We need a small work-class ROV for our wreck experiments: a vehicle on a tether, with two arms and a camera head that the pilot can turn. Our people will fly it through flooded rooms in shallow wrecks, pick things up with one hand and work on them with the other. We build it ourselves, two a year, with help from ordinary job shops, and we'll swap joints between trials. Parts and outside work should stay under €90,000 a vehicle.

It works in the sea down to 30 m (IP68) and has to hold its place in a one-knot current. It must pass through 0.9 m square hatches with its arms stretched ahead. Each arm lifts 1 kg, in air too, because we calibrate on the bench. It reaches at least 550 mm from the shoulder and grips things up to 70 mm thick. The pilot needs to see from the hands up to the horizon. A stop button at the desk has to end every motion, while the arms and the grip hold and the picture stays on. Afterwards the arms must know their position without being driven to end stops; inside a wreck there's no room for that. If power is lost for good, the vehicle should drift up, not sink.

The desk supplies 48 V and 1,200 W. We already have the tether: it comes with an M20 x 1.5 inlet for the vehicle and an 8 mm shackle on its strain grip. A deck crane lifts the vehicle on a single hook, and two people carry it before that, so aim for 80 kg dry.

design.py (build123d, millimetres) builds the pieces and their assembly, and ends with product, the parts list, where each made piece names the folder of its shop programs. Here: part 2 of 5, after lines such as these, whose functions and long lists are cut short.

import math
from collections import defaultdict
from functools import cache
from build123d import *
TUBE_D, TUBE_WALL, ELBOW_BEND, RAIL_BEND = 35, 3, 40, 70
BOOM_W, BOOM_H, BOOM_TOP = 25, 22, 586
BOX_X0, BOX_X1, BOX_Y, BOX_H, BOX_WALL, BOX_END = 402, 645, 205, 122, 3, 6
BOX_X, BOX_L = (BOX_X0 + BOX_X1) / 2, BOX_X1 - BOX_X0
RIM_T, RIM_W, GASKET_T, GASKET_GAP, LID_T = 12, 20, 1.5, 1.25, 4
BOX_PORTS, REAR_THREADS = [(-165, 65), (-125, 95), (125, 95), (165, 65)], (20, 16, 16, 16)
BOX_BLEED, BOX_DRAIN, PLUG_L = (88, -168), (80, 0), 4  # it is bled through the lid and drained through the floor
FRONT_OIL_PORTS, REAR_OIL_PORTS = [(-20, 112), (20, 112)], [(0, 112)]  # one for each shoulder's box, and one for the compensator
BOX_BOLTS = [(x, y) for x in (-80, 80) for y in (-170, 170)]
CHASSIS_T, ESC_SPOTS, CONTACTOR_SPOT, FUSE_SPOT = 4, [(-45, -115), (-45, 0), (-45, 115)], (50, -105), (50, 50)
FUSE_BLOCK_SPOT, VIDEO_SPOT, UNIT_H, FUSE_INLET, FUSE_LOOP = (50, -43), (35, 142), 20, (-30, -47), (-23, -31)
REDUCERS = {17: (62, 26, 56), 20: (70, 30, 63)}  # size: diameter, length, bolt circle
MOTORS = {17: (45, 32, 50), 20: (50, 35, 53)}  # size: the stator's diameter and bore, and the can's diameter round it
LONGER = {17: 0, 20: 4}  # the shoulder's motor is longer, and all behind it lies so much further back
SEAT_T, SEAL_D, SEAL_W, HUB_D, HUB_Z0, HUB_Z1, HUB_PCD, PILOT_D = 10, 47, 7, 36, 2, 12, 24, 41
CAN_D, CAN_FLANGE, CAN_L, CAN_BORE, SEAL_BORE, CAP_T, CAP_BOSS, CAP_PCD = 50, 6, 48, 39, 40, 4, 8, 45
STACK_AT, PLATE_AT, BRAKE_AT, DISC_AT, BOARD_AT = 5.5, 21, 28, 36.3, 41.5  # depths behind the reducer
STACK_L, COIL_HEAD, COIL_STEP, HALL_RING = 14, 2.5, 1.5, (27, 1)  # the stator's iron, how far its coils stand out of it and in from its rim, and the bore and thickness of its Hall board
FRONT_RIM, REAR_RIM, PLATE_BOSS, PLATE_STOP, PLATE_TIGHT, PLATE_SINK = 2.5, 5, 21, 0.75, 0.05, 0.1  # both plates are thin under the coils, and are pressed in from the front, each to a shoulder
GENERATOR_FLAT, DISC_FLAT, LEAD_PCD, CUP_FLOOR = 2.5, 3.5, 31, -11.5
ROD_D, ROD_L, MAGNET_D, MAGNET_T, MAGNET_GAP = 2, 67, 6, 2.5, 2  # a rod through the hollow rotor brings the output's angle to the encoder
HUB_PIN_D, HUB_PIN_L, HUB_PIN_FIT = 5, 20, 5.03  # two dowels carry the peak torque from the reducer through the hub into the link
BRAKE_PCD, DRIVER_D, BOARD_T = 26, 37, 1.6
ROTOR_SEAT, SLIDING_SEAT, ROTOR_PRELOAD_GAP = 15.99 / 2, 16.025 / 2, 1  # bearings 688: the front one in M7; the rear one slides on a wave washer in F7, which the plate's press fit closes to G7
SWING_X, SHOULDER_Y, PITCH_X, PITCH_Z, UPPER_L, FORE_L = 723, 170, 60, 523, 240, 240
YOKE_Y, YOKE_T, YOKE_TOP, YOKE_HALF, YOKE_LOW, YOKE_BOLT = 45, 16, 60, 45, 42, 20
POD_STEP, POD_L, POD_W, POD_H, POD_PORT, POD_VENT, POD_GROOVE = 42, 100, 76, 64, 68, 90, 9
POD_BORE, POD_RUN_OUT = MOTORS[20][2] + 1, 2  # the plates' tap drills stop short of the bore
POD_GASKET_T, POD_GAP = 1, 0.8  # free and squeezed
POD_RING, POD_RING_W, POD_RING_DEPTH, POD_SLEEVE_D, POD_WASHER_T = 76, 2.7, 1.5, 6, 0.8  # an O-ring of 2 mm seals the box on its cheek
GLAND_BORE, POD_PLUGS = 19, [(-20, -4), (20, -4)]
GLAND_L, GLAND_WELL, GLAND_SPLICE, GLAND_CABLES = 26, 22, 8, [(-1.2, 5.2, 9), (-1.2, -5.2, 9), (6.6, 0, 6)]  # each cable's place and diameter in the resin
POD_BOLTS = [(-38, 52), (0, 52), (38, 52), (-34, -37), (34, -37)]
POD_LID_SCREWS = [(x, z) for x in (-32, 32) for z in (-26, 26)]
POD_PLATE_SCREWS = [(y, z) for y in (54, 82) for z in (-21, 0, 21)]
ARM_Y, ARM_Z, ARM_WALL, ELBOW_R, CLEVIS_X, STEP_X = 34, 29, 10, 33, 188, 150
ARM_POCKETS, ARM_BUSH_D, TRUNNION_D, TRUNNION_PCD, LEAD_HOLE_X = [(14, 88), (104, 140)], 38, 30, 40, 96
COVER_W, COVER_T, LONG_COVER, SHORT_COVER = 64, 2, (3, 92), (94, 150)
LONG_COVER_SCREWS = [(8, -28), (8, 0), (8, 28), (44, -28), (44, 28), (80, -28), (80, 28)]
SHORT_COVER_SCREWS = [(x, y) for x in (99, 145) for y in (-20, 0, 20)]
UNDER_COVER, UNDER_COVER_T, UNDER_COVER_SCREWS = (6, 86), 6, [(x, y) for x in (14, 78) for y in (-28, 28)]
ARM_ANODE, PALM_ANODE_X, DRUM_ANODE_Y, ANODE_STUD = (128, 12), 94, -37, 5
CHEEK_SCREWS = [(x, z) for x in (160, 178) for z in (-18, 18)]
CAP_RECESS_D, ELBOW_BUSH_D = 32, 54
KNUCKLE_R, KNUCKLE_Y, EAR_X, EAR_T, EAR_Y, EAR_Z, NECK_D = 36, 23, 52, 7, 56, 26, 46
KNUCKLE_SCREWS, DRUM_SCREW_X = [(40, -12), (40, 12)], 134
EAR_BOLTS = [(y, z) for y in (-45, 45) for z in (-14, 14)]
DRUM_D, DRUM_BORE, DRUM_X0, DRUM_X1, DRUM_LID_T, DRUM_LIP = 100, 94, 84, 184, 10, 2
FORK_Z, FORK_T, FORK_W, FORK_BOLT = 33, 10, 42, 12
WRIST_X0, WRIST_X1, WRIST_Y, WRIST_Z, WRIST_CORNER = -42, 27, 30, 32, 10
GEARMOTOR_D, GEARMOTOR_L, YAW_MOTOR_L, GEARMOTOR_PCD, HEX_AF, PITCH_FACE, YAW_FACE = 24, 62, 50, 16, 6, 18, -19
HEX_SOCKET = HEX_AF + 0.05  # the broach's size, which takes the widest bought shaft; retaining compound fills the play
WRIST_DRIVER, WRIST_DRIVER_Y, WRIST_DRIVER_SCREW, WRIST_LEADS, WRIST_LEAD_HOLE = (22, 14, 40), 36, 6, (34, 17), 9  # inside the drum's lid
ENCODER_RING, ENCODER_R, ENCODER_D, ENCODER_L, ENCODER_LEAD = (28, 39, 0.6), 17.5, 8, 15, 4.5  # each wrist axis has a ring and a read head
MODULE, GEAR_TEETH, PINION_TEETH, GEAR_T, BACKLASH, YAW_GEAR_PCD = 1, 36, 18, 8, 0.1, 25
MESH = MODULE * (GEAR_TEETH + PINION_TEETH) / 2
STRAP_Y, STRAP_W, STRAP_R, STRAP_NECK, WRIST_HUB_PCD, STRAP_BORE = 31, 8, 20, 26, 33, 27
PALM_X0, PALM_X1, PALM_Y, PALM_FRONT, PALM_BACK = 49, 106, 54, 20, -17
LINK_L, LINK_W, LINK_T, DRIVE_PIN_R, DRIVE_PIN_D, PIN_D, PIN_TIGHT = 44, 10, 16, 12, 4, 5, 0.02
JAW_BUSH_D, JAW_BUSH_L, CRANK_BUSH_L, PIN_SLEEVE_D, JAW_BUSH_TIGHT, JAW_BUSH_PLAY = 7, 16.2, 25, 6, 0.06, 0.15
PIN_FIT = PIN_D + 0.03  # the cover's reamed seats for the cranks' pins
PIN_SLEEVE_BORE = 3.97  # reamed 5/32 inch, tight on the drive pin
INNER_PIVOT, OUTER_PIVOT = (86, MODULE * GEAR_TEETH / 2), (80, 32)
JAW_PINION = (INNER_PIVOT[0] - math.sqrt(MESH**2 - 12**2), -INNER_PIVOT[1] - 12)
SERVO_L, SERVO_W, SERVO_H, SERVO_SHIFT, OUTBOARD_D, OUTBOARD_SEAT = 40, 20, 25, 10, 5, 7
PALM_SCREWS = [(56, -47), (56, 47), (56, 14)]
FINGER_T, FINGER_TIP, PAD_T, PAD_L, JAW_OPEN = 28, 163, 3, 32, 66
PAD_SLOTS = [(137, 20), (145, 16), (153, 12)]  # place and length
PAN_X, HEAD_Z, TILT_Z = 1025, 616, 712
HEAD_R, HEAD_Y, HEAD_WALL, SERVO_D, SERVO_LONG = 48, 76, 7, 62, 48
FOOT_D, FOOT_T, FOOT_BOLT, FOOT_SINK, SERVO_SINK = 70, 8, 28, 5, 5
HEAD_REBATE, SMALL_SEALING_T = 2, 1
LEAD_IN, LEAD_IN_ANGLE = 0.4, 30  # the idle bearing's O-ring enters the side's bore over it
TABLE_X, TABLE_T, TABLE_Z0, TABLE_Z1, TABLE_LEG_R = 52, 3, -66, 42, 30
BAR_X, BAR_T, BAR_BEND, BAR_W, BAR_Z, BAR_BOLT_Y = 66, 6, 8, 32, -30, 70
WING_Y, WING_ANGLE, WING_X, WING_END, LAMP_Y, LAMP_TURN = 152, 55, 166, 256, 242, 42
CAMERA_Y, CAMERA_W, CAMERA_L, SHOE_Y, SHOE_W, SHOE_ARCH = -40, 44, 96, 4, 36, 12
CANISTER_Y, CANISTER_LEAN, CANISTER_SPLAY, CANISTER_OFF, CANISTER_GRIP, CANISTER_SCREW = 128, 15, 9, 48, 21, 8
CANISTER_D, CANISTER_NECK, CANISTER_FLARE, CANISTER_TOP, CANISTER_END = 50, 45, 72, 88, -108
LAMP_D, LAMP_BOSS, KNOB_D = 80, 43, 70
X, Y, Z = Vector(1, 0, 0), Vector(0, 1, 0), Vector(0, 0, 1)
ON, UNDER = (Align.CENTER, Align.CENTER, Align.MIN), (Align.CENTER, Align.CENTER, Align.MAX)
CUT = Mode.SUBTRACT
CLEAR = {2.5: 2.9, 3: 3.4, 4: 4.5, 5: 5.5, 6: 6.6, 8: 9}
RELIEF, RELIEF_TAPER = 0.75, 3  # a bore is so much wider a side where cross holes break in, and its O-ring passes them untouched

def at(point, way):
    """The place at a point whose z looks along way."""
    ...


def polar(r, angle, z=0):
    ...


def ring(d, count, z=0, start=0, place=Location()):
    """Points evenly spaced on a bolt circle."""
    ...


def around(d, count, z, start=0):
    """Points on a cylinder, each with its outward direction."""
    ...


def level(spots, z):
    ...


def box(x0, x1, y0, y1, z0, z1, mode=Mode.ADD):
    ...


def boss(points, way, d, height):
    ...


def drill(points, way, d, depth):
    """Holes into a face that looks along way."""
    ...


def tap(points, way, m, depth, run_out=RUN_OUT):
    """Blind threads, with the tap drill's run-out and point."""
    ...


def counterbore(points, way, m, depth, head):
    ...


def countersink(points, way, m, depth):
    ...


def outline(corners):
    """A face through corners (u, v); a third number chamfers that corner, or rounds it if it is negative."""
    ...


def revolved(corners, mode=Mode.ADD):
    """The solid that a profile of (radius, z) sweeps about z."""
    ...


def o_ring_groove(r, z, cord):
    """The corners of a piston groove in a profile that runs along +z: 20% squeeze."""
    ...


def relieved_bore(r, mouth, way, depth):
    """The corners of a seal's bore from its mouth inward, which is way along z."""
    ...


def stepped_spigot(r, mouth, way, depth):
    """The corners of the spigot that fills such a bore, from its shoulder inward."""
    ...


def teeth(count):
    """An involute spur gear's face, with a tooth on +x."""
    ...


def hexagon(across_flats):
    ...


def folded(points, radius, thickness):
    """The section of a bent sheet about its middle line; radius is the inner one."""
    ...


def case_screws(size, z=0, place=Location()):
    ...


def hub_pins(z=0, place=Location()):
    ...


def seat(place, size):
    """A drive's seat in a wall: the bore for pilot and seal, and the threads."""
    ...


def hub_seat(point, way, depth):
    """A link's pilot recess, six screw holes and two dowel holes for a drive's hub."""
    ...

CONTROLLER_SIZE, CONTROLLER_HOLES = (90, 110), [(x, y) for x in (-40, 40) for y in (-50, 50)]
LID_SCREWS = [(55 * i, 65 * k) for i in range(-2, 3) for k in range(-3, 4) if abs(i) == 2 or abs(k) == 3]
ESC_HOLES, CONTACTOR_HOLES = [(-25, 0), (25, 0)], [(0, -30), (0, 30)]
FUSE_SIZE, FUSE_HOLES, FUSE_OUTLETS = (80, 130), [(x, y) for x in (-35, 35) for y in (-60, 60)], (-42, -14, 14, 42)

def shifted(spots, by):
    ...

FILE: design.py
def make_box_trough():
    y = BOX_Y - BOX_WALL / 2
    with BuildPart() as piece:
        with BuildSketch(Plane.YZ):
            add(folded([(-y, BOX_H), (-y, BOX_WALL / 2), (y, BOX_WALL / 2), (y, BOX_H)], 4, BOX_WALL))
        extrude(amount=BOX_L / 2 - BOX_END, both=True)
        drill(level(BOX_BOLTS, BOX_WALL), Z, CLEAR[6], BOX_WALL)
        drill([(*BOX_DRAIN, BOX_WALL)], Z, 5, BOX_WALL)
    return piece.part


def box_end(threads, oil_ports):
    """threads: of the connectors, from left to right as seen from outside."""
    with BuildPart() as piece:
        extrude(outline([(-BOX_Y, 0, -7), (BOX_Y, 0, -7), (BOX_Y, BOX_H), (-BOX_Y, BOX_H)]), BOX_END, dir=Z)
        for port, thread in zip(BOX_PORTS, threads):
            drill([(*port, BOX_END)], Z, thread, BOX_END)
        drill(level(oil_ports, BOX_END), Z, 5, BOX_END)
    return piece.part


def make_box_end():
    return box_end([12] * len(BOX_PORTS), FRONT_OIL_PORTS)


def make_rear_box_end():
    return box_end(REAR_THREADS[::-1], REAR_OIL_PORTS)


def box_plate(thickness, opening, tapped=False):
    with BuildPart() as piece:
        with BuildSketch():
            RectangleRounded(BOX_L, 2 * BOX_Y, 3)
            if opening:
                RectangleRounded(BOX_L - 2 * RIM_W, 2 * (BOX_Y - RIM_W), 10, mode=CUT)
        extrude(amount=thickness)
        if tapped:
            tap(level(LID_SCREWS, thickness), Z, 4, 8)  # blind, so that no thread passes the gasket by
        else:
            drill(level(LID_SCREWS, thickness), Z, CLEAR[4], thickness)
    return piece.part


def make_box_rim():
    return box_plate(RIM_T, True, tapped=True)


def make_box_gasket():
    return box_plate(GASKET_T, True)


def make_box_lid():
    with BuildPart() as piece:
        add(box_plate(LID_T, False))
        drill([(*BOX_BLEED, LID_T)], Z, 5, LID_T)
    return piece.part


CHASSIS_M3 = [p for spot in [*ESC_SPOTS, FUSE_BLOCK_SPOT, VIDEO_SPOT] for p in shifted(ESC_HOLES, spot)] + shifted(CONTACTOR_HOLES, CONTACTOR_SPOT) + shifted(FUSE_HOLES, FUSE_SPOT)


def make_box_chassis():
    with BuildPart() as piece:
        with BuildSketch():
            RectangleRounded(BOX_L - 2 * RIM_W - 6, 2 * (BOX_Y - RIM_W) - 6, 10)
        extrude(amount=CHASSIS_T)
        drill(level(BOX_BOLTS, CHASSIS_T), Z, CLEAR[6], CHASSIS_T)
        drill(level(CHASSIS_M3, CHASSIS_T), Z, 3, CHASSIS_T)
    return piece.part


def board(size, holes):
    with BuildPart() as piece:
        with BuildSketch():
            RectangleRounded(*size, 3)
        extrude(amount=BOARD_T)
        drill(level(holes, BOARD_T), Z, 3.2, BOARD_T)
    return piece.part


def make_controller_board():
    return board(CONTROLLER_SIZE, CONTROLLER_HOLES)


def make_fuse_board():
    return board(FUSE_SIZE, FUSE_HOLES)


# ---------------------------------------------------------------- joint drive: z = 0 at the back of the reducer
def motor_housing(size):
    """Bearing plate, stator, rotor and front plate go in from the reducer's side; brake and board from the cap's."""
    d, r, stop = REDUCERS[size][0], CAN_D / 2, CAN_BORE / 2 - PLATE_STOP
    stator, _, belly = (across / 2 for across in MOTORS[size])
    iron, rim, brake, end = (-depth - LONGER[size] for depth in (STACK_AT + STACK_L, BRAKE_AT - REAR_RIM, BRAKE_AT, CAN_L))
    coils, waist = stator - COIL_STEP + 0.5, [(belly, rim), (r, rim + r - belly)] if belly > r else []
    with BuildPart() as piece:
        revolved([(stator + PLATE_STOP, 0, 0.3), (d / 2, 0, 0.3), (d / 2, -CAN_FLANGE, 0.3), (belly, -CAN_FLANGE), *waist, (r, end, 0.5), (SEAL_BORE / 2, end, 0.6),
                  (SEAL_BORE / 2, brake - 3), (stop, brake - 1.5), (stop, brake), (CAN_BORE / 2, brake), (CAN_BORE / 2, rim, 0.5), (coils, rim), (coils, iron), (stator, iron),
                  (stator, -FRONT_RIM, 0.2), (stator + PLATE_STOP, -FRONT_RIM)])
        drill(case_screws(size), Z, CLEAR[3], CAN_FLANGE)
        tap(ring(CAP_PCD, 3, end, 90), -Z, 2.5, 6)
    return piece.part


def make_large_motor_housing():
    return motor_housing(20)


def make_small_motor_housing():
    return motor_housing(17)


def front_plate(size):
    """Carries the rotor's fixed bearing and centres the motor in the reducer, whose case shuts it in."""
    r, pilot = MOTORS[size][0] / 2 + PLATE_STOP + PLATE_TIGHT / 2, PILOT_D / 2 - 0.02
    with BuildPart() as piece:
        revolved([(6.75, 1.5), (pilot, 1.5, 0.3), (pilot, -PLATE_SINK), (r, -PLATE_SINK), (r, -FRONT_RIM, 0.3), (PLATE_BOSS / 2, -FRONT_RIM), (PLATE_BOSS / 2, -5, 0.3),
                  (ROTOR_SEAT, -5, 0.3), (ROTOR_SEAT, 0), (6.75, 0)])
    return piece.part


def make_large_front_plate():
    return front_plate(20)


def make_small_front_plate():
    return front_plate(17)


MAGNET_AT, ROTOR_END = BOARD_AT - MAGNET_GAP, 36  # the depths of the magnet's face and of the rotor shaft's end


def rotor_flats(size):
    """The flats that drive the wave generator and the brake's disc: height over the axis, inner end, outer end."""
    return [(GENERATOR_FLAT, 2.5, 14), (DISC_FLAT, -BRAKE_AT - 1 - LONGER[size], -ROTOR_END - LONGER[size])]


def rotor_blank(size):
    plate, end = -PLATE_AT - LONGER[size], -ROTOR_END - LONGER[size]
    return turned([(1.5, 14), (2.99, 14, 0.4), (2.99, 2), (3.99, 2, 0.3), (3.99, -5), (5, -5, 0.2), (5, plate, 0.2), (3.99, plate), (3.99, end, 0.3), (2.25, end), (2.25, -6), (1.5, -6)])


def rotor_shaft(size):
    with BuildPart() as piece:
        add(rotor_blank(size))
        for height, z0, z1 in rotor_flats(size):
            box(height, 5, -5, 5, z0, z1, CUT)
    return piece.part


def make_large_rotor_shaft():
    return rotor_shaft(20)


def make_small_rotor_shaft():
    return rotor_shaft(17)


def make_sense_rod():
    with BuildPart() as piece:
        Cylinder(ROD_D / 2, ROD_L, align=ON)
    return piece.part


WASHER_FLOOR = -PLATE_AT - 5 - ROTOR_PRELOAD_GAP


def make_bearing_plate():
    r, rim = (CAN_BORE + PLATE_TIGHT) / 2, REAR_RIM - BRAKE_AT
    with BuildPart() as piece:
        revolved([(SLIDING_SEAT, -PLATE_AT, 0.3), (PLATE_BOSS / 2, -PLATE_AT, 0.3), (PLATE_BOSS / 2, rim), (r, rim, 0.3), (r, -BRAKE_AT, 0.3), (6.25, -BRAKE_AT), (6.25, WASHER_FLOOR), (SLIDING_SEAT, WASHER_FLOOR)])
        drill(ring(BRAKE_PCD, 2, rim), Z, 2.5, REAR_RIM)
        drill([(0, LEAD_PCD / 2, rim)], Z, 5, REAR_RIM)
    return piece.part


DRIVE_RING_Z = -CAN_L + 2.4


def make_drive_cap():
    r, spigot = CAN_D / 2, SEAL_BORE / 2 - 0.03
    with BuildPart() as piece:
        revolved([(4, -CAN_L - CAP_BOSS), (8, -CAN_L - CAP_BOSS, 0.3), (8, -CAN_L - CAP_T), (r, -CAN_L - CAP_T, 0.3), (r, -CAN_L, 0.3), (spigot, -CAN_L), *o_ring_groove(spigot, DRIVE_RING_Z, 1.5),
                  (spigot, -CAN_L + 4.6, 0.4), (16.8, -CAN_L + 4.6), (16.8, -CAN_L), (4, -CAN_L)])
        drill(ring(CAP_PCD, 3, -CAN_L, 90), Z, CLEAR[2.5], CAP_T)
    return piece.part


def make_driver_board():
    with BuildPart() as piece:
        with BuildSketch():
            Circle(DRIVER_D / 2)
            with Locations((0, DRIVER_D / 2), (0, -DRIVER_D / 2)):
                Circle(4, mode=CUT)
        extrude(amount=BOARD_T)
        drill(ring(BRAKE_PCD, 2, BOARD_T), Z, 2.7, BOARD_T)
    return piece.part


def make_output_hub():
    with BuildPart() as piece:
        revolved([(5, HUB_Z0, 0.3), (HUB_D / 2, HUB_Z0, 0.8), (HUB_D / 2, HUB_Z1, 0.5), (0, HUB_Z1), (0, HUB_Z0 + 3), (5, HUB_Z0 + 3)])
        drill(ring(HUB_PCD, 6, HUB_Z1), Z, CLEAR[4], HUB_Z1)
        drill(hub_pins(HUB_Z1), Z, HUB_PIN_D - PIN_TIGHT, HUB_Z1)
    return piece.part


# ---------------------------------------------------------------- shoulder: about the pitch axis, as on the right arm
YOKE_BOLTS = [(x, y) for x in (-YOKE_BOLT, YOKE_BOLT) for y in (SEAT_T / 2 - YOKE_Y, YOKE_Y - SEAT_T / 2)]


def make_shoulder_top():
    top = YOKE_TOP + YOKE_T
    with BuildPart() as piece:
        with BuildSketch(Plane.XY.offset(YOKE_TOP)):
            add(outline([(-PITCH_X - 30, -30, -25), (-YOKE_HALF, -YOKE_Y, -20), (32, -YOKE_Y, -3), (32, YOKE_Y, -3), (-YOKE_HALF, YOKE_Y, -20), (-PITCH_X - 30, 30, -25)]))
        extrude(amount=YOKE_T, dir=Z)
        hub_seat((-PITCH_X, 0, top), Z, YOKE_T)
        drill([(-PITCH_X, 0, YOKE_TOP)], -Z, CAP_RECESS_D, 4)
        for x, y in YOKE_BOLTS:
            drill([(x, y, top)], Z, CLEAR[5], YOKE_T)
            drill([(x, y, top)], Z, 9, 6)
    return piece.part


def yoke_outline():
    return outline([(-YOKE_HALF, -YOKE_LOW, -8), (YOKE_HALF, -YOKE_LOW, -8), (YOKE_HALF, YOKE_TOP, -3), (-YOKE_HALF, YOKE_TOP, -3)])


def shoulder_cheek():
    """The blank of both cheeks, lying between y = 0 and the wall's thickness."""
    with BuildPart() as piece:
        with BuildSketch(Plane.XZ):
            add(yoke_outline())
        extrude(amount=SEAT_T, dir=Y)
        tap([(x, SEAT_T / 2, YOKE_TOP) for x in (-YOKE_BOLT, YOKE_BOLT)], Z, 5, 12)
    return piece.part


def make_drive_cheek():
    with BuildPart() as piece:
        add(shoulder_cheek())
        seat(at((0, 0, 0), Y), 20)
        drill([(x, 0, z) for x, z in POD_BOLTS], -Y, 4, SEAT_T)
    return piece.part


def make_idler_cheek():
    with BuildPart() as piece:
        add(shoulder_cheek())
        drill([(0, 0, 0)], -Y, TRUNNION_D, SEAT_T)
        drill(ring(TRUNNION_PCD, 3, start=90, place=at((0, 0, 0), Y)), -Y, 3, SEAT_T)
    return piece.part


def make_shoulder_trunnion():
    r = TRUNNION_D / 2 - 0.02
    with BuildPart() as piece:
        revolved([(10, -21, 1), (r, -21, 1), (r, 0), (24, 0, 0.3), (24, 4, 0.5), (10, 4, 1)])
        drill(ring(TRUNNION_PCD, 3, 4, 90), Z, CLEAR[3], 4)
    return piece.part


def bush(bore, outside, length, flange):
    """A flanged acetal bush, shut in by its flange: 0.09 tight in its seat, which takes as much off the 0.2 that it is clear on its journal."""
    r, inner = outside / 2 + 0.045, bore / 2 + 0.1
    with BuildPart() as piece:
        revolved([(inner, -length, 0.3), (r, -length, 0.4), (r, 0), (flange / 2, 0), (flange / 2, 0.8), (inner, 0.8, 0.3)])
    return piece.part


def make_shoulder_bush():
    return bush(TRUNNION_D, ARM_BUSH_D, ARM_WALL, 44)


def make_elbow_bush():
    return bush(CAN_D, ELBOW_BUSH_D, ARM_WALL, 60)


def make_yaw_bush():
    return bush(12, 16, FORK_T, 22)


def make_pitch_bush():
    return bush(GEARMOTOR_D, STRAP_BORE, 7, 33)


def make_shoulder_pod():
    """The oil-filled box round the pitch drive, from the cheek's face outward along -y."""
    with BuildPart() as piece:
        with BuildSketch(Plane.XZ):
            add(yoke_outline())
        extrude(amount=POD_STEP, dir=-Y)
        with BuildSketch(Plane.XZ):
            RectangleRounded(POD_W, POD_H, 4)
        extrude(amount=POD_L, dir=-Y)
        drill([(0, 0, 0)], Y, REDUCERS[20][0] + 2, POD_STEP - 2)
        drill([(0, 0, 0)], Y, POD_BORE, POD_L)
        with BuildSketch(Plane.XZ):
            Circle(POD_RING / 2 + 2.2)
            Circle(POD_RING / 2 + 2.2 - POD_RING_W, mode=CUT)
        extrude(amount=POD_RING_DEPTH, dir=-Y, mode=CUT)
        drill([(x, -POD_STEP, z) for x, z in POD_BOLTS], -Y, POD_SLEEVE_D + 0.1, POD_STEP)
        tap([(x, -POD_L, z) for x, z in POD_LID_SCREWS], -Y, 4, 9.5)
        for way in (X, -X):
            drill([way * POD_W / 2 - Y * POD_PORT], way, GLAND_BORE, 14)
            tap([way * POD_W / 2 + Vector(0, -y, z) for y, z in POD_PLATE_SCREWS], way, 3, 8, POD_RUN_OUT)
        drill([(x, -POD_L, POD_GROOVE) for x in (-26, 26)], -Y, 9, POD_L - POD_PORT + 4)
        drill([(0, -POD_VENT, POD_H / 2)], Z, 5, 7)
    return piece.part


def make_pod_sleeve():
    """Takes a screw's force from its washer to the cheek, past the acetal."""
    return sleeve(CLEAR[4], POD_SLEEVE_D, 0, POD_STEP)


def pod_cover(width, height, corner, screws, m, thickness, opening=0):
    with BuildPart() as piece:
        with BuildSketch():
            RectangleRounded(width, height, corner)
            if opening:
                Circle(opening / 2, mode=CUT)
        extrude(amount=thickness)
        drill(level(screws, thickness), Z, CLEAR[m], thickness)
    return piece.part


POD_PLATE_HOLES = [(y - POD_PORT, z) for y, z in POD_PLATE_SCREWS]
POD_LID, POD_PLATE, POD_LID_T = (POD_W, POD_H, 4, POD_LID_SCREWS, 4), (38, 54, 3, POD_PLATE_HOLES, 3), 3


def make_pod_lid():
    with BuildPart() as piece:
        add(pod_cover(*POD_LID, POD_LID_T))
        drill(level(POD_PLUGS, POD_LID_T), Z, 5, POD_LID_T)
    return piece.part


def make_lid_gasket():
    return pod_cover(*POD_LID, POD_GASKET_T, POD_BORE)


def make_pod_plate():
    return pod_cover(*POD_PLATE, COVER_T)


def make_gland_plate():
    return pod_cover(*POD_PLATE, COVER_T, GLAND_BORE)


def make_plate_gasket():
    return pod_cover(*POD_PLATE, POD_GASKET_T, GLAND_BORE)


GLAND_HOLES = [p for p in POD_PLATE_HOLES if p[1] == 0]


def make_pod_gland():
    """The outlet of the arm's harness; its well is filled with resin."""
    with BuildPart() as piece:
        revolved([(GLAND_WELL / 2, 0), (22, 0, 0.5), (22, GLAND_L, 2), (GLAND_WELL / 2, GLAND_L)])
        drill(level(GLAND_HOLES, GLAND_L), Z, CLEAR[3], GLAND_L)
    return piece.part

# ---------------------------------------------------------------- upper arm
def make_right_upper_arm():
    inner = ARM_Y - ARM_WALL
    with BuildPart() as piece:
        with BuildSketch(Plane.XZ) as side:
            with Locations((UPPER_L / 2, 0)):
                SlotCenterToCenter(UPPER_L, 2 * ARM_Z)
            with Locations((UPPER_L, 0)):
                Circle(ELBOW_R)
            fillet([v for v in side.vertices() if abs(abs(v.Y) - ARM_Z) < 0.01 and v.X > UPPER_L / 2], 20)
        extrude(amount=ARM_Y, both=True)
        box(CLEVIS_X, 300, -inner, ARM_Y, -40, 40, CUT)
        box(STEP_X, 300, inner, ARM_Y, -40, 40, CUT)
        chamfer([e for e in piece.edges().filter_by(Axis.Y) if abs(e.center().X - CLEVIS_X) < 0.01], 0.5)
        with BuildSketch(Plane.XY.offset(ARM_Z)):
            for x0, x1 in ARM_POCKETS:
                with Locations(((x0 + x1) / 2, 0)):
                    RectangleRounded(x1 - x0, 2 * inner - 2, 8)
        extrude(amount=-2 * ARM_Z + 4, mode=CUT)
        drill([(0, ARM_Y, 0)], Y, ARM_BUSH_D, ARM_WALL + 1)
        drill([(0, ARM_Y, 0)], Y, ARM_BUSH_D - 2, ARM_Y + inner)
        drill([(LEAD_HOLE_X, ARM_Y, -4)], Y, 24, 30)
        hub_seat((0, -ARM_Y, 0), -Y, ARM_WALL)
        hub_seat((UPPER_L, -inner, 0), Y, ARM_WALL)
        drill([(UPPER_L, -ARM_Y, 0)], -Y, CAP_RECESS_D, 4)
        drill([(UPPER_L, -ARM_Y, 0)], -Y, 4, ARM_WALL)
        tap(level(LONG_COVER_SCREWS + SHORT_COVER_SCREWS, ARM_Z), Z, 3, 6)
        tap(level(UNDER_COVER_SCREWS, -ARM_Z), -Z, 3, 7)
        tap([(ARM_ANODE[0], ARM_Y, ARM_ANODE[1])], Y, 4, ANODE_STUD + 1)
        tap([(x, inner, z) for x, z in CHEEK_SCREWS], Y, 4, 10)
    return piece.part


def make_left_upper_arm():
    with BuildPart() as piece:
        add(mirror(make_right_upper_arm(), Plane.XZ, mode=Mode.PRIVATE))
    return piece.part


def arm_cover(span, screws, thickness=COVER_T):
    with BuildPart() as piece:
        with BuildSketch():
            with Locations((sum(span) / 2, 0)):
                RectangleRounded(span[1] - span[0], COVER_W, 2)
        extrude(amount=thickness)
        drill(level(screws, thickness), Z, CLEAR[3], thickness)
    return piece.part


def make_under_cover():
    return arm_cover(UNDER_COVER, UNDER_COVER_SCREWS, UNDER_COVER_T)


def make_long_cover():
    return arm_cover(LONG_COVER, LONG_COVER_SCREWS)


def make_short_cover():
    return arm_cover(SHORT_COVER, SHORT_COVER_SCREWS)


def make_elbow_cheek():
    with BuildPart() as piece:
        with BuildSketch(Plane.XZ) as side:
            with Locations(((STEP_X + 0.2 + UPPER_L) / 2, 0)):
                Rectangle(UPPER_L - STEP_X - 0.2, 2 * ARM_Z)
            with Locations((UPPER_L, 0)):
                Circle(ELBOW_R)
            fillet([v for v in side.vertices() if abs(abs(v.Y) - ARM_Z) < 0.01 and v.X > CLEVIS_X], 20)
        extrude(amount=ARM_WALL / 2, both=True)
        drill([(UPPER_L, ARM_WALL / 2, 0)], Y, ELBOW_BUSH_D, ARM_WALL)
        counterbore([(x, ARM_WALL / 2, z) for x, z in CHEEK_SCREWS], Y, 4, ARM_WALL, 4)
    return piece.part


def make_elbow_cap():
    r = CAP_RECESS_D / 2
    with BuildPart() as piece:
        revolved([(2.25, -4), (4, -4), (4, 0.3), (r - 0.2, 0.3), (r - 0.2, 2.5, 0.6), (4, 2.5), (4, 2), (2.25, 2)])
    return piece.part


# ---------------------------------------------------------------- forearm: about the elbow, x toward the wrist
ROLL_FACE = DRUM_X0 + SEAT_T
LID_SCREW_X = DRUM_X1 - (DRUM_LID_T + DRUM_LIP) / 2
FORK_BOLTS = [(y, side * (FORK_Z + FORK_T / 2)) for side in (-1, 1) for y in (-FORK_BOLT, FORK_BOLT)]


def make_elbow_knuckle():
    with BuildPart() as piece:
        with BuildSketch(Plane.XZ):
            Circle(KNUCKLE_R)
            with Locations((EAR_X / 2, 0)):
                Rectangle(EAR_X, 2 * EAR_Z)
        extrude(amount=KNUCKLE_Y, both=True)
        fillet([e for e in piece.edges().filter_by(Axis.Y) if abs(abs(e.center().Z) - EAR_Z) < 0.01 and e.center().X < EAR_X - 1], 12)
        box(EAR_X, EAR_X + EAR_T, -EAR_Y, EAR_Y, -EAR_Z, EAR_Z)
        drill([(0, KNUCKLE_Y, 0)], Y, REDUCERS[17][0] + 1, 2 * KNUCKLE_Y - SEAT_T)
        seat(at((0, SEAT_T - KNUCKLE_Y, 0), -Y), 17)
        drill([(EAR_X + EAR_T, y, z) for y, z in EAR_BOLTS], X, CLEAR[5], EAR_T)
        for way in (Z, -Z):
            tap(level(KNUCKLE_SCREWS, way.Z * EAR_Z), way, 3, 7)
    return piece.part


def make_cross_plate():
    x0, x1 = EAR_X + EAR_T, DRUM_X0 - 1
    with BuildPart() as piece:
        box(x0, x0 + 9, -EAR_Y, EAR_Y, -EAR_Z, EAR_Z)
        boss([(x0, 0, 0)], X, NECK_D, x1 - x0)
        hub_seat((x1, 0, 0), X, x1 - x0)
        drill([(x0, 0, 0)], -X, 34, x1 - x0 - 6)
        drill([(x0, y, z) for y, z in EAR_BOLTS], -X, 5, 9)
    return piece.part


def make_forearm_drum():
    """z runs from the drive's face toward the elbow."""
    r, bore, end = DRUM_D / 2, DRUM_BORE / 2, ROLL_FACE - DRUM_X1 + DRUM_LIP
    with BuildPart() as piece:
        revolved([(SEAL_D / 2, 0, 0.3), (SEAL_D / 2, SEAT_T, 0.5), (r, SEAT_T, 1), (r, end, 0.3), (bore, end, 0.5), (bore, 0)])
        drill(case_screws(17, SEAT_T), Z, 3, SEAT_T)
        drill([(r, 0, ROLL_FACE - DRUM_SCREW_X)], X, 3, r - bore + 1)
        for point, way in around(DRUM_D, 4, ROLL_FACE - LID_SCREW_X, 45):
            countersink([point], way, 3, 4)
    return piece.part


def make_drum_lid():
    r, z0, z1 = DRUM_D / 2, ROLL_FACE - DRUM_X1, ROLL_FACE - DRUM_X1 + DRUM_LID_T
    with BuildPart() as piece:
        revolved([(27, z0, 0.5), (r, z0, 0.5), (r, z0 + DRUM_LIP), (DRUM_BORE / 2 - 0.05, z0 + DRUM_LIP), (DRUM_BORE / 2 - 0.05, z1, 0.5), (27, z1, 0.5)])
        drill([(z, y, z1) for y, z in FORK_BOLTS], Z, CLEAR[4], DRUM_LID_T)
        drill([(side * WRIST_DRIVER_SCREW, WRIST_DRIVER_Y, z1) for side in (-1, 1)], Z, CLEAR[3], DRUM_LID_T)
        drill([(side * WRIST_LEADS[1], WRIST_LEADS[0], z1) for side in (-1, 1)], Z, WRIST_LEAD_HOLE, DRUM_LID_T)
        tap([(0, DRUM_ANODE_Y, z1)], Z, 4, ANODE_STUD + 0.6)
        for point, way in around(DRUM_BORE, 4, ROLL_FACE - LID_SCREW_X, 45):
            tap([point], way, 3, 8)
    return piece.part


def make_fork_cheek():
    """About the wrist, as the front one."""
    root, top = DRUM_X1 - FORE_L, FORK_Z + FORK_T
    with BuildPart() as piece:
        with BuildSketch(Plane.XY.offset(FORK_Z)):
            Circle(FORK_W / 2)
            with Locations((root / 2, 0)):
                Rectangle(-root, FORK_W)
        extrude(amount=FORK_T)
        drill([(0, 0, top)], Z, 16, FORK_T)
        counterbore(ring(YAW_GEAR_PCD, 2, top, 90), Z, 3, FORK_T, 5)
        tap([(root, y, FORK_Z + FORK_T / 2) for y in (-FORK_BOLT, FORK_BOLT)], -X, 4, 12)
    return piece.part


# ---------------------------------------------------------------- wrist: about its two axes
GEAR_FLOOR = -WRIST_Z + GEAR_T + 1
YAW_MOTOR_SCREWS = [(-MESH, y, GEAR_FLOOR) for y in (-GEARMOTOR_PCD / 2, GEARMOTOR_PCD / 2)]
PITCH_MOTOR_SCREWS = [(0, PITCH_FACE + 4, z) for z in (-GEARMOTOR_PCD / 2, GEARMOTOR_PCD / 2)]


READ_HEADS = {"yaw": (Vector(0, ENCODER_R, WRIST_Z), Z), "pitch": (Vector(0, -WRIST_Y, ENCODER_R), -Y)}  # each one's place on the block, and the way it looks


def read_head_lead(axis, x):
    """A point on the way of a read head's lead to the block's rear face."""
    face, way = READ_HEADS[axis]
    return face - way * (ENCODER_L - 2.5) + X * x


def make_wrist_block():
    with BuildPart() as piece:
        with BuildSketch(Plane.XY.offset(-WRIST_Z)):
            add(outline([(WRIST_X0, -WRIST_Y, -WRIST_CORNER), (WRIST_X1, -WRIST_Y, -WRIST_CORNER), (WRIST_X1, WRIST_Y, -WRIST_CORNER), (WRIST_X0, WRIST_Y, -WRIST_CORNER)]))
        extrude(amount=2 * WRIST_Z, dir=Z)
        with BuildSketch(Plane.XY.offset(-WRIST_Z)):
            Circle(21)
            with Locations((-MESH, 0)):
                Circle(12.5)
            Circle(8, mode=CUT)
        extrude(amount=GEAR_FLOOR + WRIST_Z, mode=CUT)
        drill([(-MESH, 0, WRIST_Z)], Z, GEARMOTOR_D, WRIST_Z - YAW_FACE)
        drill([(-MESH, 0, WRIST_Z)], Z, 8, 2 * WRIST_Z)
        countersink(YAW_MOTOR_SCREWS, -Z, 3, 4)
        drill([(0, -WRIST_Y, 0)], -Y, GEARMOTOR_D, WRIST_Y + PITCH_FACE)
        drill([(0, WRIST_Y, 0)], Y, STRAP_BORE, WRIST_Y - PITCH_FACE - 4)
        drill([(0, WRIST_Y, 0)], Y, 8, 14)
        countersink(PITCH_MOTOR_SCREWS, Y, 3, 4)
        for way in (Z, -Z):
            tap([way * WRIST_Z], way, 4, 12)
            drill([way * WRIST_Z], way, 8, 2.5)
        drill([(WRIST_X0, 0, 25)], -X, 6, 8)
        for axis, (face, way) in READ_HEADS.items():
            drill([face], way, ENCODER_D + 0.1, ENCODER_L)
            drill([read_head_lead(axis, WRIST_X0)], -X, ENCODER_LEAD, -WRIST_X0)
    return piece.part


def make_yaw_trunnion():
    head = FORK_Z + FORK_T + 1
    with BuildPart() as piece:
        revolved([(2.25, WRIST_Z - 2), (3.98, WRIST_Z - 2, 0.3), (3.98, WRIST_Z), (6, WRIST_Z, 0.4), (6, head), (16, head, 0.3), (16, head + 2.5, 0.6), (2.25, head + 2.5)])
    return piece.part


def make_yaw_gear():
    thick = GEAR_T + 1.5
    with BuildPart() as piece:
        extrude(teeth(GEAR_TEETH), thick, dir=Z)
        drill([(0, 0, thick)], Z, 17, thick)
        drill(ring(YAW_GEAR_PCD, 2, thick, 90), Z, 3, thick)
    return piece.part


def make_pinion():
    with BuildPart() as piece:
        extrude(teeth(PINION_TEETH), GEAR_T, dir=Z)
        extrude(hexagon(HEX_SOCKET), GEAR_T, dir=Z, mode=CUT)
    return piece.part


WRIST_HUB_L = STRAP_Y + STRAP_W - PITCH_FACE - 5


def wrist_flange(corners):
    """corners: the rest of its profile, from the flange's outer face round the inside to the end of its pilot."""
    r = STRAP_BORE / 2 - 0.02
    with BuildPart() as piece:
        revolved([(r, 0), (STRAP_R - 0.5, 0, 0.3), (STRAP_R - 0.5, 4, 0.3), *corners])
        drill(ring(WRIST_HUB_PCD, 8, 4, 22.5), Z, CLEAR[3], 4)
    return piece.part


def make_wrist_hub():
    """The pitch motor's hexagon turns the hand by it."""
    with BuildPart() as piece:
        r, step = GEARMOTOR_D / 2 - 0.01, 0.5 - STRAP_W
        add(wrist_flange([(4, 4, 0.5), (4, -6), (0, -6), (0, -WRIST_HUB_L), (r, -WRIST_HUB_L, 0.5), (r, step), (STRAP_BORE / 2 - 0.02, step, 0.5)]))
        extrude(hexagon(HEX_SOCKET), WRIST_HUB_L, dir=-Z, mode=CUT)
    return piece.part


def make_wrist_journal():
    """The idle side's acetal bearing, which runs on the pitch motor's tail and bears on the block."""
    r, end = GEARMOTOR_D / 2, WRIST_Y + 0.2 - STRAP_Y - STRAP_W
    return wrist_flange([(r, 4, 0.3), (r, end, 0.3), (STRAP_BORE / 2 - 0.02, end, 0.3)])


# ---------------------------------------------------------------- hand: about the wrist
PALM_OUTLINE = [(PALM_X0, -PALM_Y), (90, -PALM_Y, -6), (PALM_X1, -34, -6), (PALM_X1, 34, -6), (90, PALM_Y, -6), (PALM_X0, PALM_Y)]
INNER_PINS = [(INNER_PIVOT[0], side * INNER_PIVOT[1]) for side in (-1, 1)]
OUTER_PINS = [(OUTER_PIVOT[0], side * OUTER_PIVOT[1]) for side in (-1, 1)]
SERVO_SPOT, SERVO_FACE = (JAW_PINION[0], JAW_PINION[1] + SERVO_SHIFT), -LINK_T / 2
SERVO_SCREWS = [(SERVO_SPOT[0], SERVO_SPOT[1] + y) for y in (-14, 14)]
JAW_GEAR_Z, JAW_PHASE, PALM_FLOOR = PALM_BACK + 0.5, 90 / GEAR_TEETH, LINK_T / 2 + 0.3


def make_palm():
    with BuildPart() as piece:
        extrude(Pos(0, 0, PALM_BACK) * outline(PALM_OUTLINE), PALM_FRONT - PALM_BACK, dir=Z)
        for y in (STRAP_Y, -STRAP_Y - STRAP_W):
            with BuildSketch(Plane.XZ.offset(-y)) as strap:
                Circle(STRAP_R)
                add(outline([(0, -STRAP_NECK / 2), (PALM_X0, -STRAP_NECK / 2), (PALM_X0, STRAP_NECK / 2), (0, STRAP_NECK / 2)]))
                fillet([v for v in strap.vertices() if 0 < v.X < STRAP_R], 12)
            extrude(amount=STRAP_W, dir=Y)
        for way in (Y, -Y):
            face = way * (STRAP_Y + STRAP_W)
            drill([face], way, STRAP_BORE, STRAP_W)
            drill(ring(WRIST_HUB_PCD, 8, 0, 22.5, at(face, way)), way, 3, STRAP_W)
        with BuildSketch(Plane.XY.offset(PALM_BACK)):
            add(outline([(74, -70), (120, -70), (120, 70), (74, 70), (74, 40, -4), (63, 40, -4), (63, 4, -4), (52, 4, -4), (52, -42, -4), (74, -42, -4)]))
        extrude(amount=PALM_FLOOR - PALM_BACK, dir=Z, mode=CUT)
        with BuildSketch(Plane.XY.offset(PALM_BACK)):
            with Locations(SERVO_SPOT):
                RectangleRounded(SERVO_W + 1, SERVO_L + 1, 3.5)
        extrude(amount=SERVO_FACE + SERVO_H - PALM_BACK, mode=CUT)
        drill(level(INNER_PINS + OUTER_PINS, PALM_FRONT), Z, PIN_D - PIN_TIGHT, 12)
        countersink(level(SERVO_SCREWS, PALM_FRONT), Z, 3, 4)
        tap(level(PALM_SCREWS, PALM_BACK), -Z, 3, 8)
        drill([(PALM_X0, 0, -4)], -X, 5, 8)
        tap([(PALM_ANODE_X, 0, PALM_FLOOR)], -Z, 4, ANODE_STUD + 1)
    return piece.part


def make_palm_cover():
    with BuildPart() as piece:
        extrude(outline(PALM_OUTLINE), 4, dir=Z)
        drill(level(PALM_SCREWS, 4), Z, CLEAR[3], 4)
        drill(level(INNER_PINS, 4), Z, PIN_FIT, 4)
        drill([(*JAW_PINION, 4)], Z, OUTBOARD_SEAT, 4)
    return piece.part


def make_jaw_gear():
    with BuildPart() as piece:
        extrude(teeth(GEAR_TEETH), GEAR_T + 0.3, dir=Z)
        drill([(0, 0, 0)], -Z, JAW_BUSH_D, GEAR_T + 1)
        drill([polar(DRIVE_PIN_R, -JAW_PHASE)], -Z, DRIVE_PIN_D - PIN_TIGHT, GEAR_T + 1)
    return piece.part


def make_jaw_link():
    with BuildPart() as piece:
        with BuildSketch():
            with Locations((LINK_L / 2, 0)):
                SlotCenterToCenter(LINK_L, LINK_W)
        extrude(amount=LINK_T / 2, both=True)
        drill([(x, 0, LINK_T / 2) for x in (0, LINK_L)], Z, JAW_BUSH_D, LINK_T)
        drill([(DRIVE_PIN_R, 0, LINK_T / 2)], Z, PIN_SLEEVE_D, LINK_T)
    return piece.part


def plain_bush(bore, seat_d, length):
    """Acetal, pressed into its seat, which takes as much off its bore."""
    r = (seat_d + JAW_BUSH_TIGHT) / 2
    return turned([(bore / 2, 0), (r, 0, 0.3), (r, length, 0.3), (bore / 2, length)])


def make_jaw_bush():
    """Its ends stand out of the link, and keep it off finger and palm."""
    return plain_bush(PIN_D + JAW_BUSH_PLAY, JAW_BUSH_D, JAW_BUSH_L)


def make_crank_bush():
    """One bearing for a crank link and its gear, which it holds apart."""
    return plain_bush(PIN_D + JAW_BUSH_PLAY, JAW_BUSH_D, CRANK_BUSH_L)


def make_pin_sleeve():
    """Insulates the link from the bronze gear's drive pin."""
    return plain_bush(PIN_SLEEVE_BORE, PIN_SLEEVE_D, LINK_T)


FINGER_PINS = [(x + LINK_L, y) for x, y in (INNER_PIVOT, OUTER_PIVOT)]


def make_finger():
    heel, half = FINGER_TIP - PAD_L, FINGER_T / 2
    with BuildPart() as piece:
        with BuildSketch():
            add(outline([(heel, PAD_T), (FINGER_TIP, PAD_T), (FINGER_TIP, 8, -3), (142, 26, -40), (127, 38, -6), (118, 38, -5), (118, 24), (124, 11, -3)]))
        extrude(amount=half, both=True)
        with BuildSketch(Plane.XZ):
            add(outline([(110, -half), (138, -half), (FINGER_TIP, -7), (FINGER_TIP, 7), (138, half), (110, half)]))
        extrude(amount=50, both=True, mode=Mode.INTERSECT)
        with BuildSketch(Plane.XZ):
            with Locations((121, 0)):
                RectangleRounded(39, LINK_T + 0.4, 4.5)
        extrude(amount=50, both=True, mode=CUT)
        drill(level(FINGER_PINS, half), Z, PIN_D - PIN_TIGHT, FINGER_T)
    return piece.part


def make_jaw_pad():
    heel, half = FINGER_TIP - PAD_L, FINGER_T / 2
    with BuildPart() as piece:
        extrude(outline([(heel, -half, -1), (138, -half), (FINGER_TIP, -7, -1), (FINGER_TIP, 7, -1), (138, half), (heel, half, -1)]), PAD_T, dir=Z)
        with BuildSketch():
            for x, length in PAD_SLOTS:
                with Locations((x, 0)):
                    SlotOverall(length, PAD_T, rotation=90)
        extrude(amount=PAD_T, mode=CUT)
    return piece.part


# ---------------------------------------------------------------- head: about the tilt axis
HEAD_LOW, HEAD_SIDE = HEAD_Z - TILT_Z, HEAD_Y - SEAT_T
PAN_FACE = HEAD_LOW + SEAT_T
HEAD_RIM, HEAD_END = HEAD_R - HEAD_WALL / 2, HEAD_SIDE + HEAD_REBATE - POD_GAP
HEAD_SCREWS = [(x, z) for x in (-HEAD_RIM, HEAD_RIM) for z in (-74, -42, -10)] + [tuple(polar(HEAD_RIM, angle))[:2] for angle in (30, 70, 110, 150)] + [(x, HEAD_LOW + SEAT_T / 2) for x in (-32, 0, 32)]
HEAD_PORT = (-HEAD_R, 42, HEAD_LOW + 30)
BAR_BOLTS = [(y, BAR_Z) for y in (-BAR_BOLT_Y, BAR_BOLT_Y)]
CAMERA_SCREWS = [(CAMERA_Y + y, BAR_Z) for y in (-9, 9)]
SHOE_SCREW = (SHOE_Y, BAR_Z)
CANISTER_SCREWS = {s: [(s * CANISTER_Y + p.X, BAR_Z + p.Y) for p in ring(2 * CANISTER_SCREW, 2, start=s * CANISTER_SPLAY)] for s in (-1, 1)}


def head_profile(inset=0, floor=0):
    with BuildSketch(mode=Mode.PRIVATE) as profile:
        Circle(HEAD_R - inset)
        r = HEAD_R - inset
        add(outline([(-r, HEAD_LOW + floor, -7.5 if inset else -3), (r, HEAD_LOW + floor, -7.5 if inset else -3), (r, 0), (-r, 0)]))
    return profile.sketch


def servo_seat(point, way):
    """The bore for pilot and seal in a wall that looks along way, and the holes for the servo's screws."""
    drill([point], way, SEAL_D, SEAT_T)
    counterbore(ring(REDUCERS[17][2], 4, 0, 45, at(point, way)), way, 3, SEAT_T, SERVO_SINK)


def make_head_housing():
    with BuildPart() as piece:
        extrude(Plane.XZ * head_profile(), HEAD_END, both=True)
        extrude(Plane.XZ * head_profile(HEAD_WALL, SEAT_T), HEAD_END, both=True, mode=CUT)
        servo_seat((0, 0, HEAD_LOW), -Z)
        drill([HEAD_PORT], -X, 12, HEAD_WALL)
        for way in (Y, -Y):
            tap([way * HEAD_END + Vector(x, 0, z) for x, z in HEAD_SCREWS], way, 3, 8.5)
    return piece.part


def make_head_side():
    with BuildPart() as piece:
        extrude(Plane.XZ.offset(-HEAD_REBATE) * head_profile(), SEAT_T - HEAD_REBATE, dir=Y)
        extrude(Plane.XZ * head_profile(HEAD_WALL + 0.1, SEAT_T + 0.1), HEAD_REBATE, dir=Y)  # locates it, and backs the gasket against the sea
        servo_seat((0, SEAT_T, 0), Y)
        with Locations(at((0, 0, 0), Y)):
            Cone(SEAL_D / 2 + LEAD_IN, SEAL_D / 2, LEAD_IN / math.tan(math.radians(LEAD_IN_ANGLE)), align=ON, mode=CUT)
        countersink([(x, SEAT_T, z) for x, z in HEAD_SCREWS], Y, 3, SEAT_T)
    return piece.part


def make_head_gasket():
    with BuildPart() as piece:
        extrude(head_profile(), POD_GASKET_T, dir=Z)
        extrude(head_profile(HEAD_WALL, SEAT_T), POD_GASKET_T, dir=Z, mode=CUT)
        drill(level(HEAD_SCREWS, POD_GASKET_T), Z, CLEAR[3], POD_GASKET_T)
    return piece.part


TILT_RING_Z = 4


def make_tilt_bearing():
    """The idle side's acetal bearing, which takes a servo's place."""
    with BuildPart() as piece:
        r, bore = SEAL_D / 2 - 0.03, HUB_D / 2 + 0.05
        revolved([(bore, SEAT_T, 0.5), (r, SEAT_T, 0.5), *o_ring_groove(r, TILT_RING_Z, 1.5)[::-1], (r, 0), (32, 0), (32, -12, 0.5), (0, -12), (0, HUB_Z0 - 0.2), (bore, HUB_Z0 - 0.2)])
        tap(ring(REDUCERS[17][2], 4, 0, 45), Z, 3, 7.5)
    return piece.part


def make_tilt_journal():
    with BuildPart() as piece:
        revolved([(0, HUB_Z0), (HUB_D / 2, HUB_Z0, 0.8), (HUB_D / 2, HUB_Z1, 0.5), (0, HUB_Z1)])
        drill(ring(HUB_PCD, 6, HUB_Z1), Z, 4, HUB_Z1 - HUB_Z0)
    return piece.part


PAN_HUB_Z = HEAD_Z + SEAT_T - HUB_Z1


def make_pan_foot():
    top = PAN_HUB_Z + 1 - BOOM_TOP
    with BuildPart() as piece:
        revolved([(0, 0), (FOOT_D / 2, 0, 0.5), (FOOT_D / 2, FOOT_T, 0.5), (NECK_D / 2, FOOT_T), (NECK_D / 2, top, 0.5), (0, top)])
        hub_seat((0, 0, top), Z, top)
        drill([(0, 0, 0)], -Z, 34, top - 6)
        drill([(x, 0, 0) for x in (-FOOT_BOLT, FOOT_BOLT)], -Z, 5, FOOT_T)
    return piece.part


TABLE_Y = HEAD_SIDE + HUB_Z1


def make_tilt_table():
    x, y = TABLE_X + TABLE_T / 2, TABLE_Y + TABLE_T / 2
    with BuildPart() as piece:
        extrude(folded([(-TABLE_LEG_R, -y), (x, -y), (x, y), (-TABLE_LEG_R, y)], 4, TABLE_T), 60, both=True)
        with BuildSketch(Plane.XZ):
            with BuildLine():
                Polyline((40, TABLE_Z1), (60, TABLE_Z1), (60, TABLE_Z0), (40, TABLE_Z0))
                Polyline((40, TABLE_Z1), (-TABLE_LEG_R, 26), (-TABLE_LEG_R, -24), (40, TABLE_Z0))
            make_face()
            fillet(vertices().group_by(Axis.X)[0], 24)
        extrude(amount=100, both=True, mode=Mode.INTERSECT)
        for way in (Y, -Y):
            drill(ring(HUB_PCD, 6, place=at(way * (TABLE_Y + TABLE_T), way)), way, CLEAR[4], TABLE_T)
        drill([(TABLE_X + TABLE_T, y, z) for y, z in TABLE_BOLTS], X, CLEAR[5], TABLE_T)
    return piece.part


TABLE_BOLTS = [(y, BAR_Z) for y in (-60, 60)]


def make_bar_spacer():
    x0 = TABLE_X + TABLE_T
    with BuildPart() as piece:
        with BuildSketch(Plane.YZ.offset(x0)):
            with Locations((0, BAR_Z)):
                RectangleRounded(2 * BAR_BOLT_Y + 20, BAR_W, 3)
        extrude(amount=BAR_X - x0)
        drill([(BAR_X, y, z) for y, z in TABLE_BOLTS], X, 5, BAR_X - x0)
        drill([(BAR_X, y, z) for y, z in BAR_BOLTS], X, 8, BAR_X - x0)
        drill([(BAR_X, y, z) for y, z in CAMERA_SCREWS], X, 9, BAR_X - x0)
        drill([(BAR_X, *SHOE_SCREW)], X, CLEAR[4], BAR_X - x0)
    return piece.part


BAR_MID = BAR_X + BAR_T / 2
WING_TIP = WING_Y + (WING_X - BAR_MID) / math.tan(math.radians(WING_ANGLE))
BAR_PATH = [(WING_X, -WING_END), (WING_X, -WING_TIP), (BAR_MID, -WING_Y), (BAR_MID, WING_Y), (WING_X, WING_TIP), (WING_X, WING_END)]


def make_crossbar():
    front = BAR_X + BAR_T
    with BuildPart() as piece:
        extrude(Pos(0, 0, BAR_Z) * folded(BAR_PATH, BAR_BEND, BAR_T), BAR_W / 2, both=True)
        drill([(front, y, z) for y, z in BAR_BOLTS], X, CLEAR[8], BAR_T)
        drill([(front, y, z) for y, z in CAMERA_SCREWS], X, CLEAR[4], BAR_T)
        drill([(front, *SHOE_SCREW)], X, 4, BAR_T)
        drill([(front, y, z) for spots in CANISTER_SCREWS.values() for y, z in spots], X, CLEAR[5], BAR_T)
        drill([(WING_X + BAR_T / 2, y, BAR_Z) for y in (-LAMP_Y, LAMP_Y)], X, CLEAR[6], BAR_T)
    return piece.part


def make_camera_shoe():
    """The empty seat of the second camera."""
    with BuildPart() as piece:
        with BuildSketch():
            half, top = SHOE_W / 2, -SHOE_W / 2 - 2 - SHOE_ARCH
            add(outline([(top, -half, 1 - half), (half + 2, -half, -3), (half + 2, half, -3), (top, half, 1 - half)]))
        extrude(amount=8)
        with BuildSketch(Plane.XY.offset(8)):
            with GridLocations(22, 19, 2, 2):
                RectangleRounded(12, 11, 2)
            with Locations((top + 8, 0)):
                SlotOverall(18, 7, rotation=90)
        extrude(amount=-4, mode=CUT)
        counterbore([(0, 0, 8)], Z, 4, 8, 4)
    return piece.part


CLAMP_FOOT = Pos(CANISTER_OFF, 0, 0) * Rot(0, -CANISTER_LEAN, 0)
CANISTER_PINCH = -CANISTER_D / 2 - 9


def make_canister_clamp():
    """About the canister's axis; the foot leans so that the canister hangs more upright than the camera."""
    with BuildPart() as piece:
        with BuildSketch() as plate:
            Circle(CANISTER_D / 2 + 4)
            with Locations((28, 0)):
                Rectangle(56, 28)
            with Locations((CANISTER_PINCH + 3, 0)):
                Rectangle(16, 20)
            fillet([v for v in plate.vertices() if abs(math.hypot(v.X, v.Y) - CANISTER_D / 2 - 4) < 0.01], 4.5)
            Circle(CANISTER_D / 2, mode=CUT)
            with Locations((CANISTER_PINCH + 3, 0)):
                Rectangle(24, 4, mode=CUT)
        extrude(amount=13, both=True)
        with Locations(CLAMP_FOOT):
            Box(30, 40, 60, align=(Align.MIN, Align.CENTER, Align.CENTER), mode=CUT)
        tap([CLAMP_FOOT.position + Y * y for y in (-CANISTER_SCREW, CANISTER_SCREW)], Plane(CLAMP_FOOT).x_dir, 5, 11)
        drill([(CANISTER_PINCH, 10, 0)], Y, CLEAR[4], 10)
        drill([(CANISTER_PINCH, 0, 0)], Y, 4, 10)
    return piece.part


CANISTER_BORE, CANISTER_RELIEF, CANISTER_RING_Z, CAMERA_SEAT = SEAL_BORE, 7.5, CANISTER_TOP - 17, CANISTER_END + 16


def make_canister():
    top, end, bore = CANISTER_TOP - 4, CANISTER_END, CANISTER_BORE / 2
    with BuildPart() as piece:
        revolved([*relieved_bore(bore, top, -1, CANISTER_RELIEF)[::-1], (CANISTER_D / 2, top, 0.3), (CANISTER_D / 2, -24), (CANISTER_NECK / 2, -24), (CANISTER_NECK / 2, end + 25), (CANISTER_FLARE / 2, end + 7), (CANISTER_FLARE / 2, end, 0.5),
                  (28, end), (28, end + 4), (12.5, end + 4), (12.5, CAMERA_SEAT), (18, CAMERA_SEAT), (18, -40), (bore, -40)])
        for point, way in around(CANISTER_D, 3, top - 5, 60):
            countersink([point], way, 3, 7)
    return piece.part


def make_canister_cap():
    r, spigot, seat_z = CANISTER_D / 2, CANISTER_BORE / 2 - 0.03, CANISTER_TOP - 4
    with BuildPart() as piece:
        revolved([(4, seat_z - 16), (spigot, seat_z - 16, 0.5), *o_ring_groove(spigot, CANISTER_RING_Z, 1.5), *stepped_spigot(spigot, seat_z, -1, CANISTER_RELIEF)[::-1], (r, seat_z, 0.3),
                  (r, CANISTER_TOP, 1), (4, CANISTER_TOP)])
        for point, way in around(CANISTER_BORE + 2 * RELIEF, 3, seat_z - 5, 60):
            tap([point], way, 3, 7)
    return piece.part


LAMP_FRONT, LAMP_BACK, LAMP_SCREW_Z, BULB_Z, BULB_GROOVE = -52, 14, 0, -44, 2.4


def make_lamp_body():
    """The lamp shines along -z; ribs stand between its vents, and an O-ring in a groove keeps the bulb in."""
    r = LAMP_D / 2
    with BuildPart() as piece:
        revolved([(r - 8, LAMP_FRONT), (r - 4, LAMP_FRONT, 0.5), (r - 2, -22), (r, -22), (r, -6, -10), (20, LAMP_BACK), (4.5, LAMP_BACK), (4.5, LAMP_BACK - 4), (18, LAMP_BACK - 4), (r - 5, -7, -8), (r - 5, -26), (22.5, -37),
                  (22.5, BULB_Z + 4), (25.4, BULB_Z + 4), (25.4, BULB_Z), (26.7, BULB_Z), (26.7, BULB_Z - BULB_GROOVE), (25.4, BULB_Z - BULB_GROOVE), (25.4, BULB_Z - 4.5), (r - 8, BULB_Z - 4.5)])
        with PolarLocations(r - 1, 12, 15):
            with Locations((0, 0, -21)):
                Box(5, 3, 18)
        with PolarLocations(r - 2, 11, 30, 330):
            with Locations((0, 0, -18)):
                Box(14, 11, 5, mode=CUT)
        boss([(r - 20, 0, LAMP_SCREW_Z)], X, 15, LAMP_BOSS - r + 20)
        drill([(LAMP_BOSS, 0, LAMP_SCREW_Z)], X, 7, 9)
        drill([(LAMP_BOSS, 0, LAMP_SCREW_Z)], X, 6.2, 16)
        boss([(0, 0, LAMP_BACK - 1)], Z, 30, 9)
        drill([(0, 0, LAMP_BACK + 8)], Z, 9, 14)
    return piece.part


def make_lamp_knob():
    with BuildPart() as piece:
        with BuildSketch():
            Circle(KNOB_D / 2)
            with PolarLocations(KNOB_D / 2 + 9, 6):
                Circle(13, mode=CUT)
            fillet(vertices(), 4)
        extrude(amount=16)
        revolved([(0, 16), (KNOB_D / 2 - 10, 16), (KNOB_D / 2 - 12, 7), (0, 7)], CUT)
        drill([(0, 0, 0)], -Z, 30.4, 4)
        drill([(0, 0, 0)], -Z, 9, 8)
    return piece.part


# ---------------------------------------------------------------- bought parts
def turned(corners):
    with BuildPart() as piece:
        revolved(corners)
    return piece.part


def sleeve(bore, outside, z0, z1):
    return turned([(bore / 2, z0), (outside / 2, z0), (outside / 2, z1), (bore / 2, z1)])


def make_screw(kind, m, length):
    """A socket screw with a cap, button or countersunk head."""
    r, key = m / 2, {2.5: 2, 3: 2.5, 4: 3, 5: 4, 6: 5, 8: 6}[m]
    shank = [(0, -length), (r, -length, 0.12 * m)]
    if kind == "ISO4762":
        head, top = {2.5: 4.5, 3: 5.5, 4: 7, 5: 8.5, 6: 10, 8: 13}[m] / 2, m
        corners = [(r, 0), (head, 0), (head, top, 0.1 * m), (0, top)]
    elif kind == "ISO7380":
        head, top, key = 0.95 * m, 0.55 * m, {3: 2, 4: 2.5, 5: 3, 6: 4}[m]
        corners = [(r, 0), (head, 0), (head, 0.1 * m), (0.75 * m, 0.38 * m), (0.42 * m, top), (0, top)]
    else:
        head, top, key = 1.12 * m, 0, {3: 2, 4: 2.5, 5: 3, 6: 4}[m]
        corners = [(r, r - head), (head, 0), (0, 0)]
    with BuildPart() as piece:
        revolved(shank + corners)
        extrude(Pos(0, 0, top) * hexagon(key), 0.4 * m, dir=-Z, mode=CUT)
    return piece.part


def make_dowel(d, length):
    return turned([(0, 0), (d / 2, 0, d / 10), (d / 2, length, d / 10), (0, length)])


def make_o_ring(bore, cord):
    with BuildPart() as piece:
        Torus((bore + cord) / 2, cord / 2)
    return piece.part


def make_lip_seal(bore, outside, width):
    r, rim = bore / 2, outside / 2 + 0.1
    return turned([(rim, 0), (rim, width), (r + 1, width), (r, 2), (r + 1, 1), (r + 2, 1), (r + 2.5, width - 1.5), (rim - 1.5, width - 1.5), (rim - 1.5, 0)])

def make_bearing_ring(rim, race, width, groove):
    """One ring of a ball bearing, from its seat to its race; the balls are drawn as a ridge in the outer ring, which runs in the inner ring's groove."""
    r, middle = race / 2, width / 2
    return turned([(rim / 2, 0), (r, 0), (r, middle - groove), (r - groove, middle), (r, middle + groove), (r, width), (rim / 2, width)])


def make_weld_elbow():
    """A quarter turn about z, from +x to +y."""
    with BuildPart() as piece:
        with BuildSketch(Plane.XZ):
            with Locations((ELBOW_BEND, 0)):
                Circle(TUBE_D / 2)
                Circle(TUBE_D / 2 - TUBE_WALL, mode=CUT)
        revolve(axis=Axis.Z, revolution_arc=90)
    return piece.part


def make_lock_nut():
    with BuildPart() as piece:
        extrude(hexagon(13), 6.8, dir=Z)
        boss([(0, 0, 6.8)], Z, 12, 2.4)
        drill([(0, 0, 0)], -Z, 8, 10)
    return piece.part


def make_connector_nut(thread, across_flats):
    with BuildPart() as piece:
        extrude(hexagon(across_flats), thread / 2, dir=Z)
        drill([(0, 0, 0)], -Z, thread, thread / 2)
    return piece.part


def make_grommet(bore, hole, length, flange):
    r = hole / 2 + 0.2
    return turned([(bore / 2, -length), (r, -length, 0.5), (r, 0), (flange / 2, 0), (flange / 2, 1.5, 0.5), (bore / 2, 1.5, 0.3)])
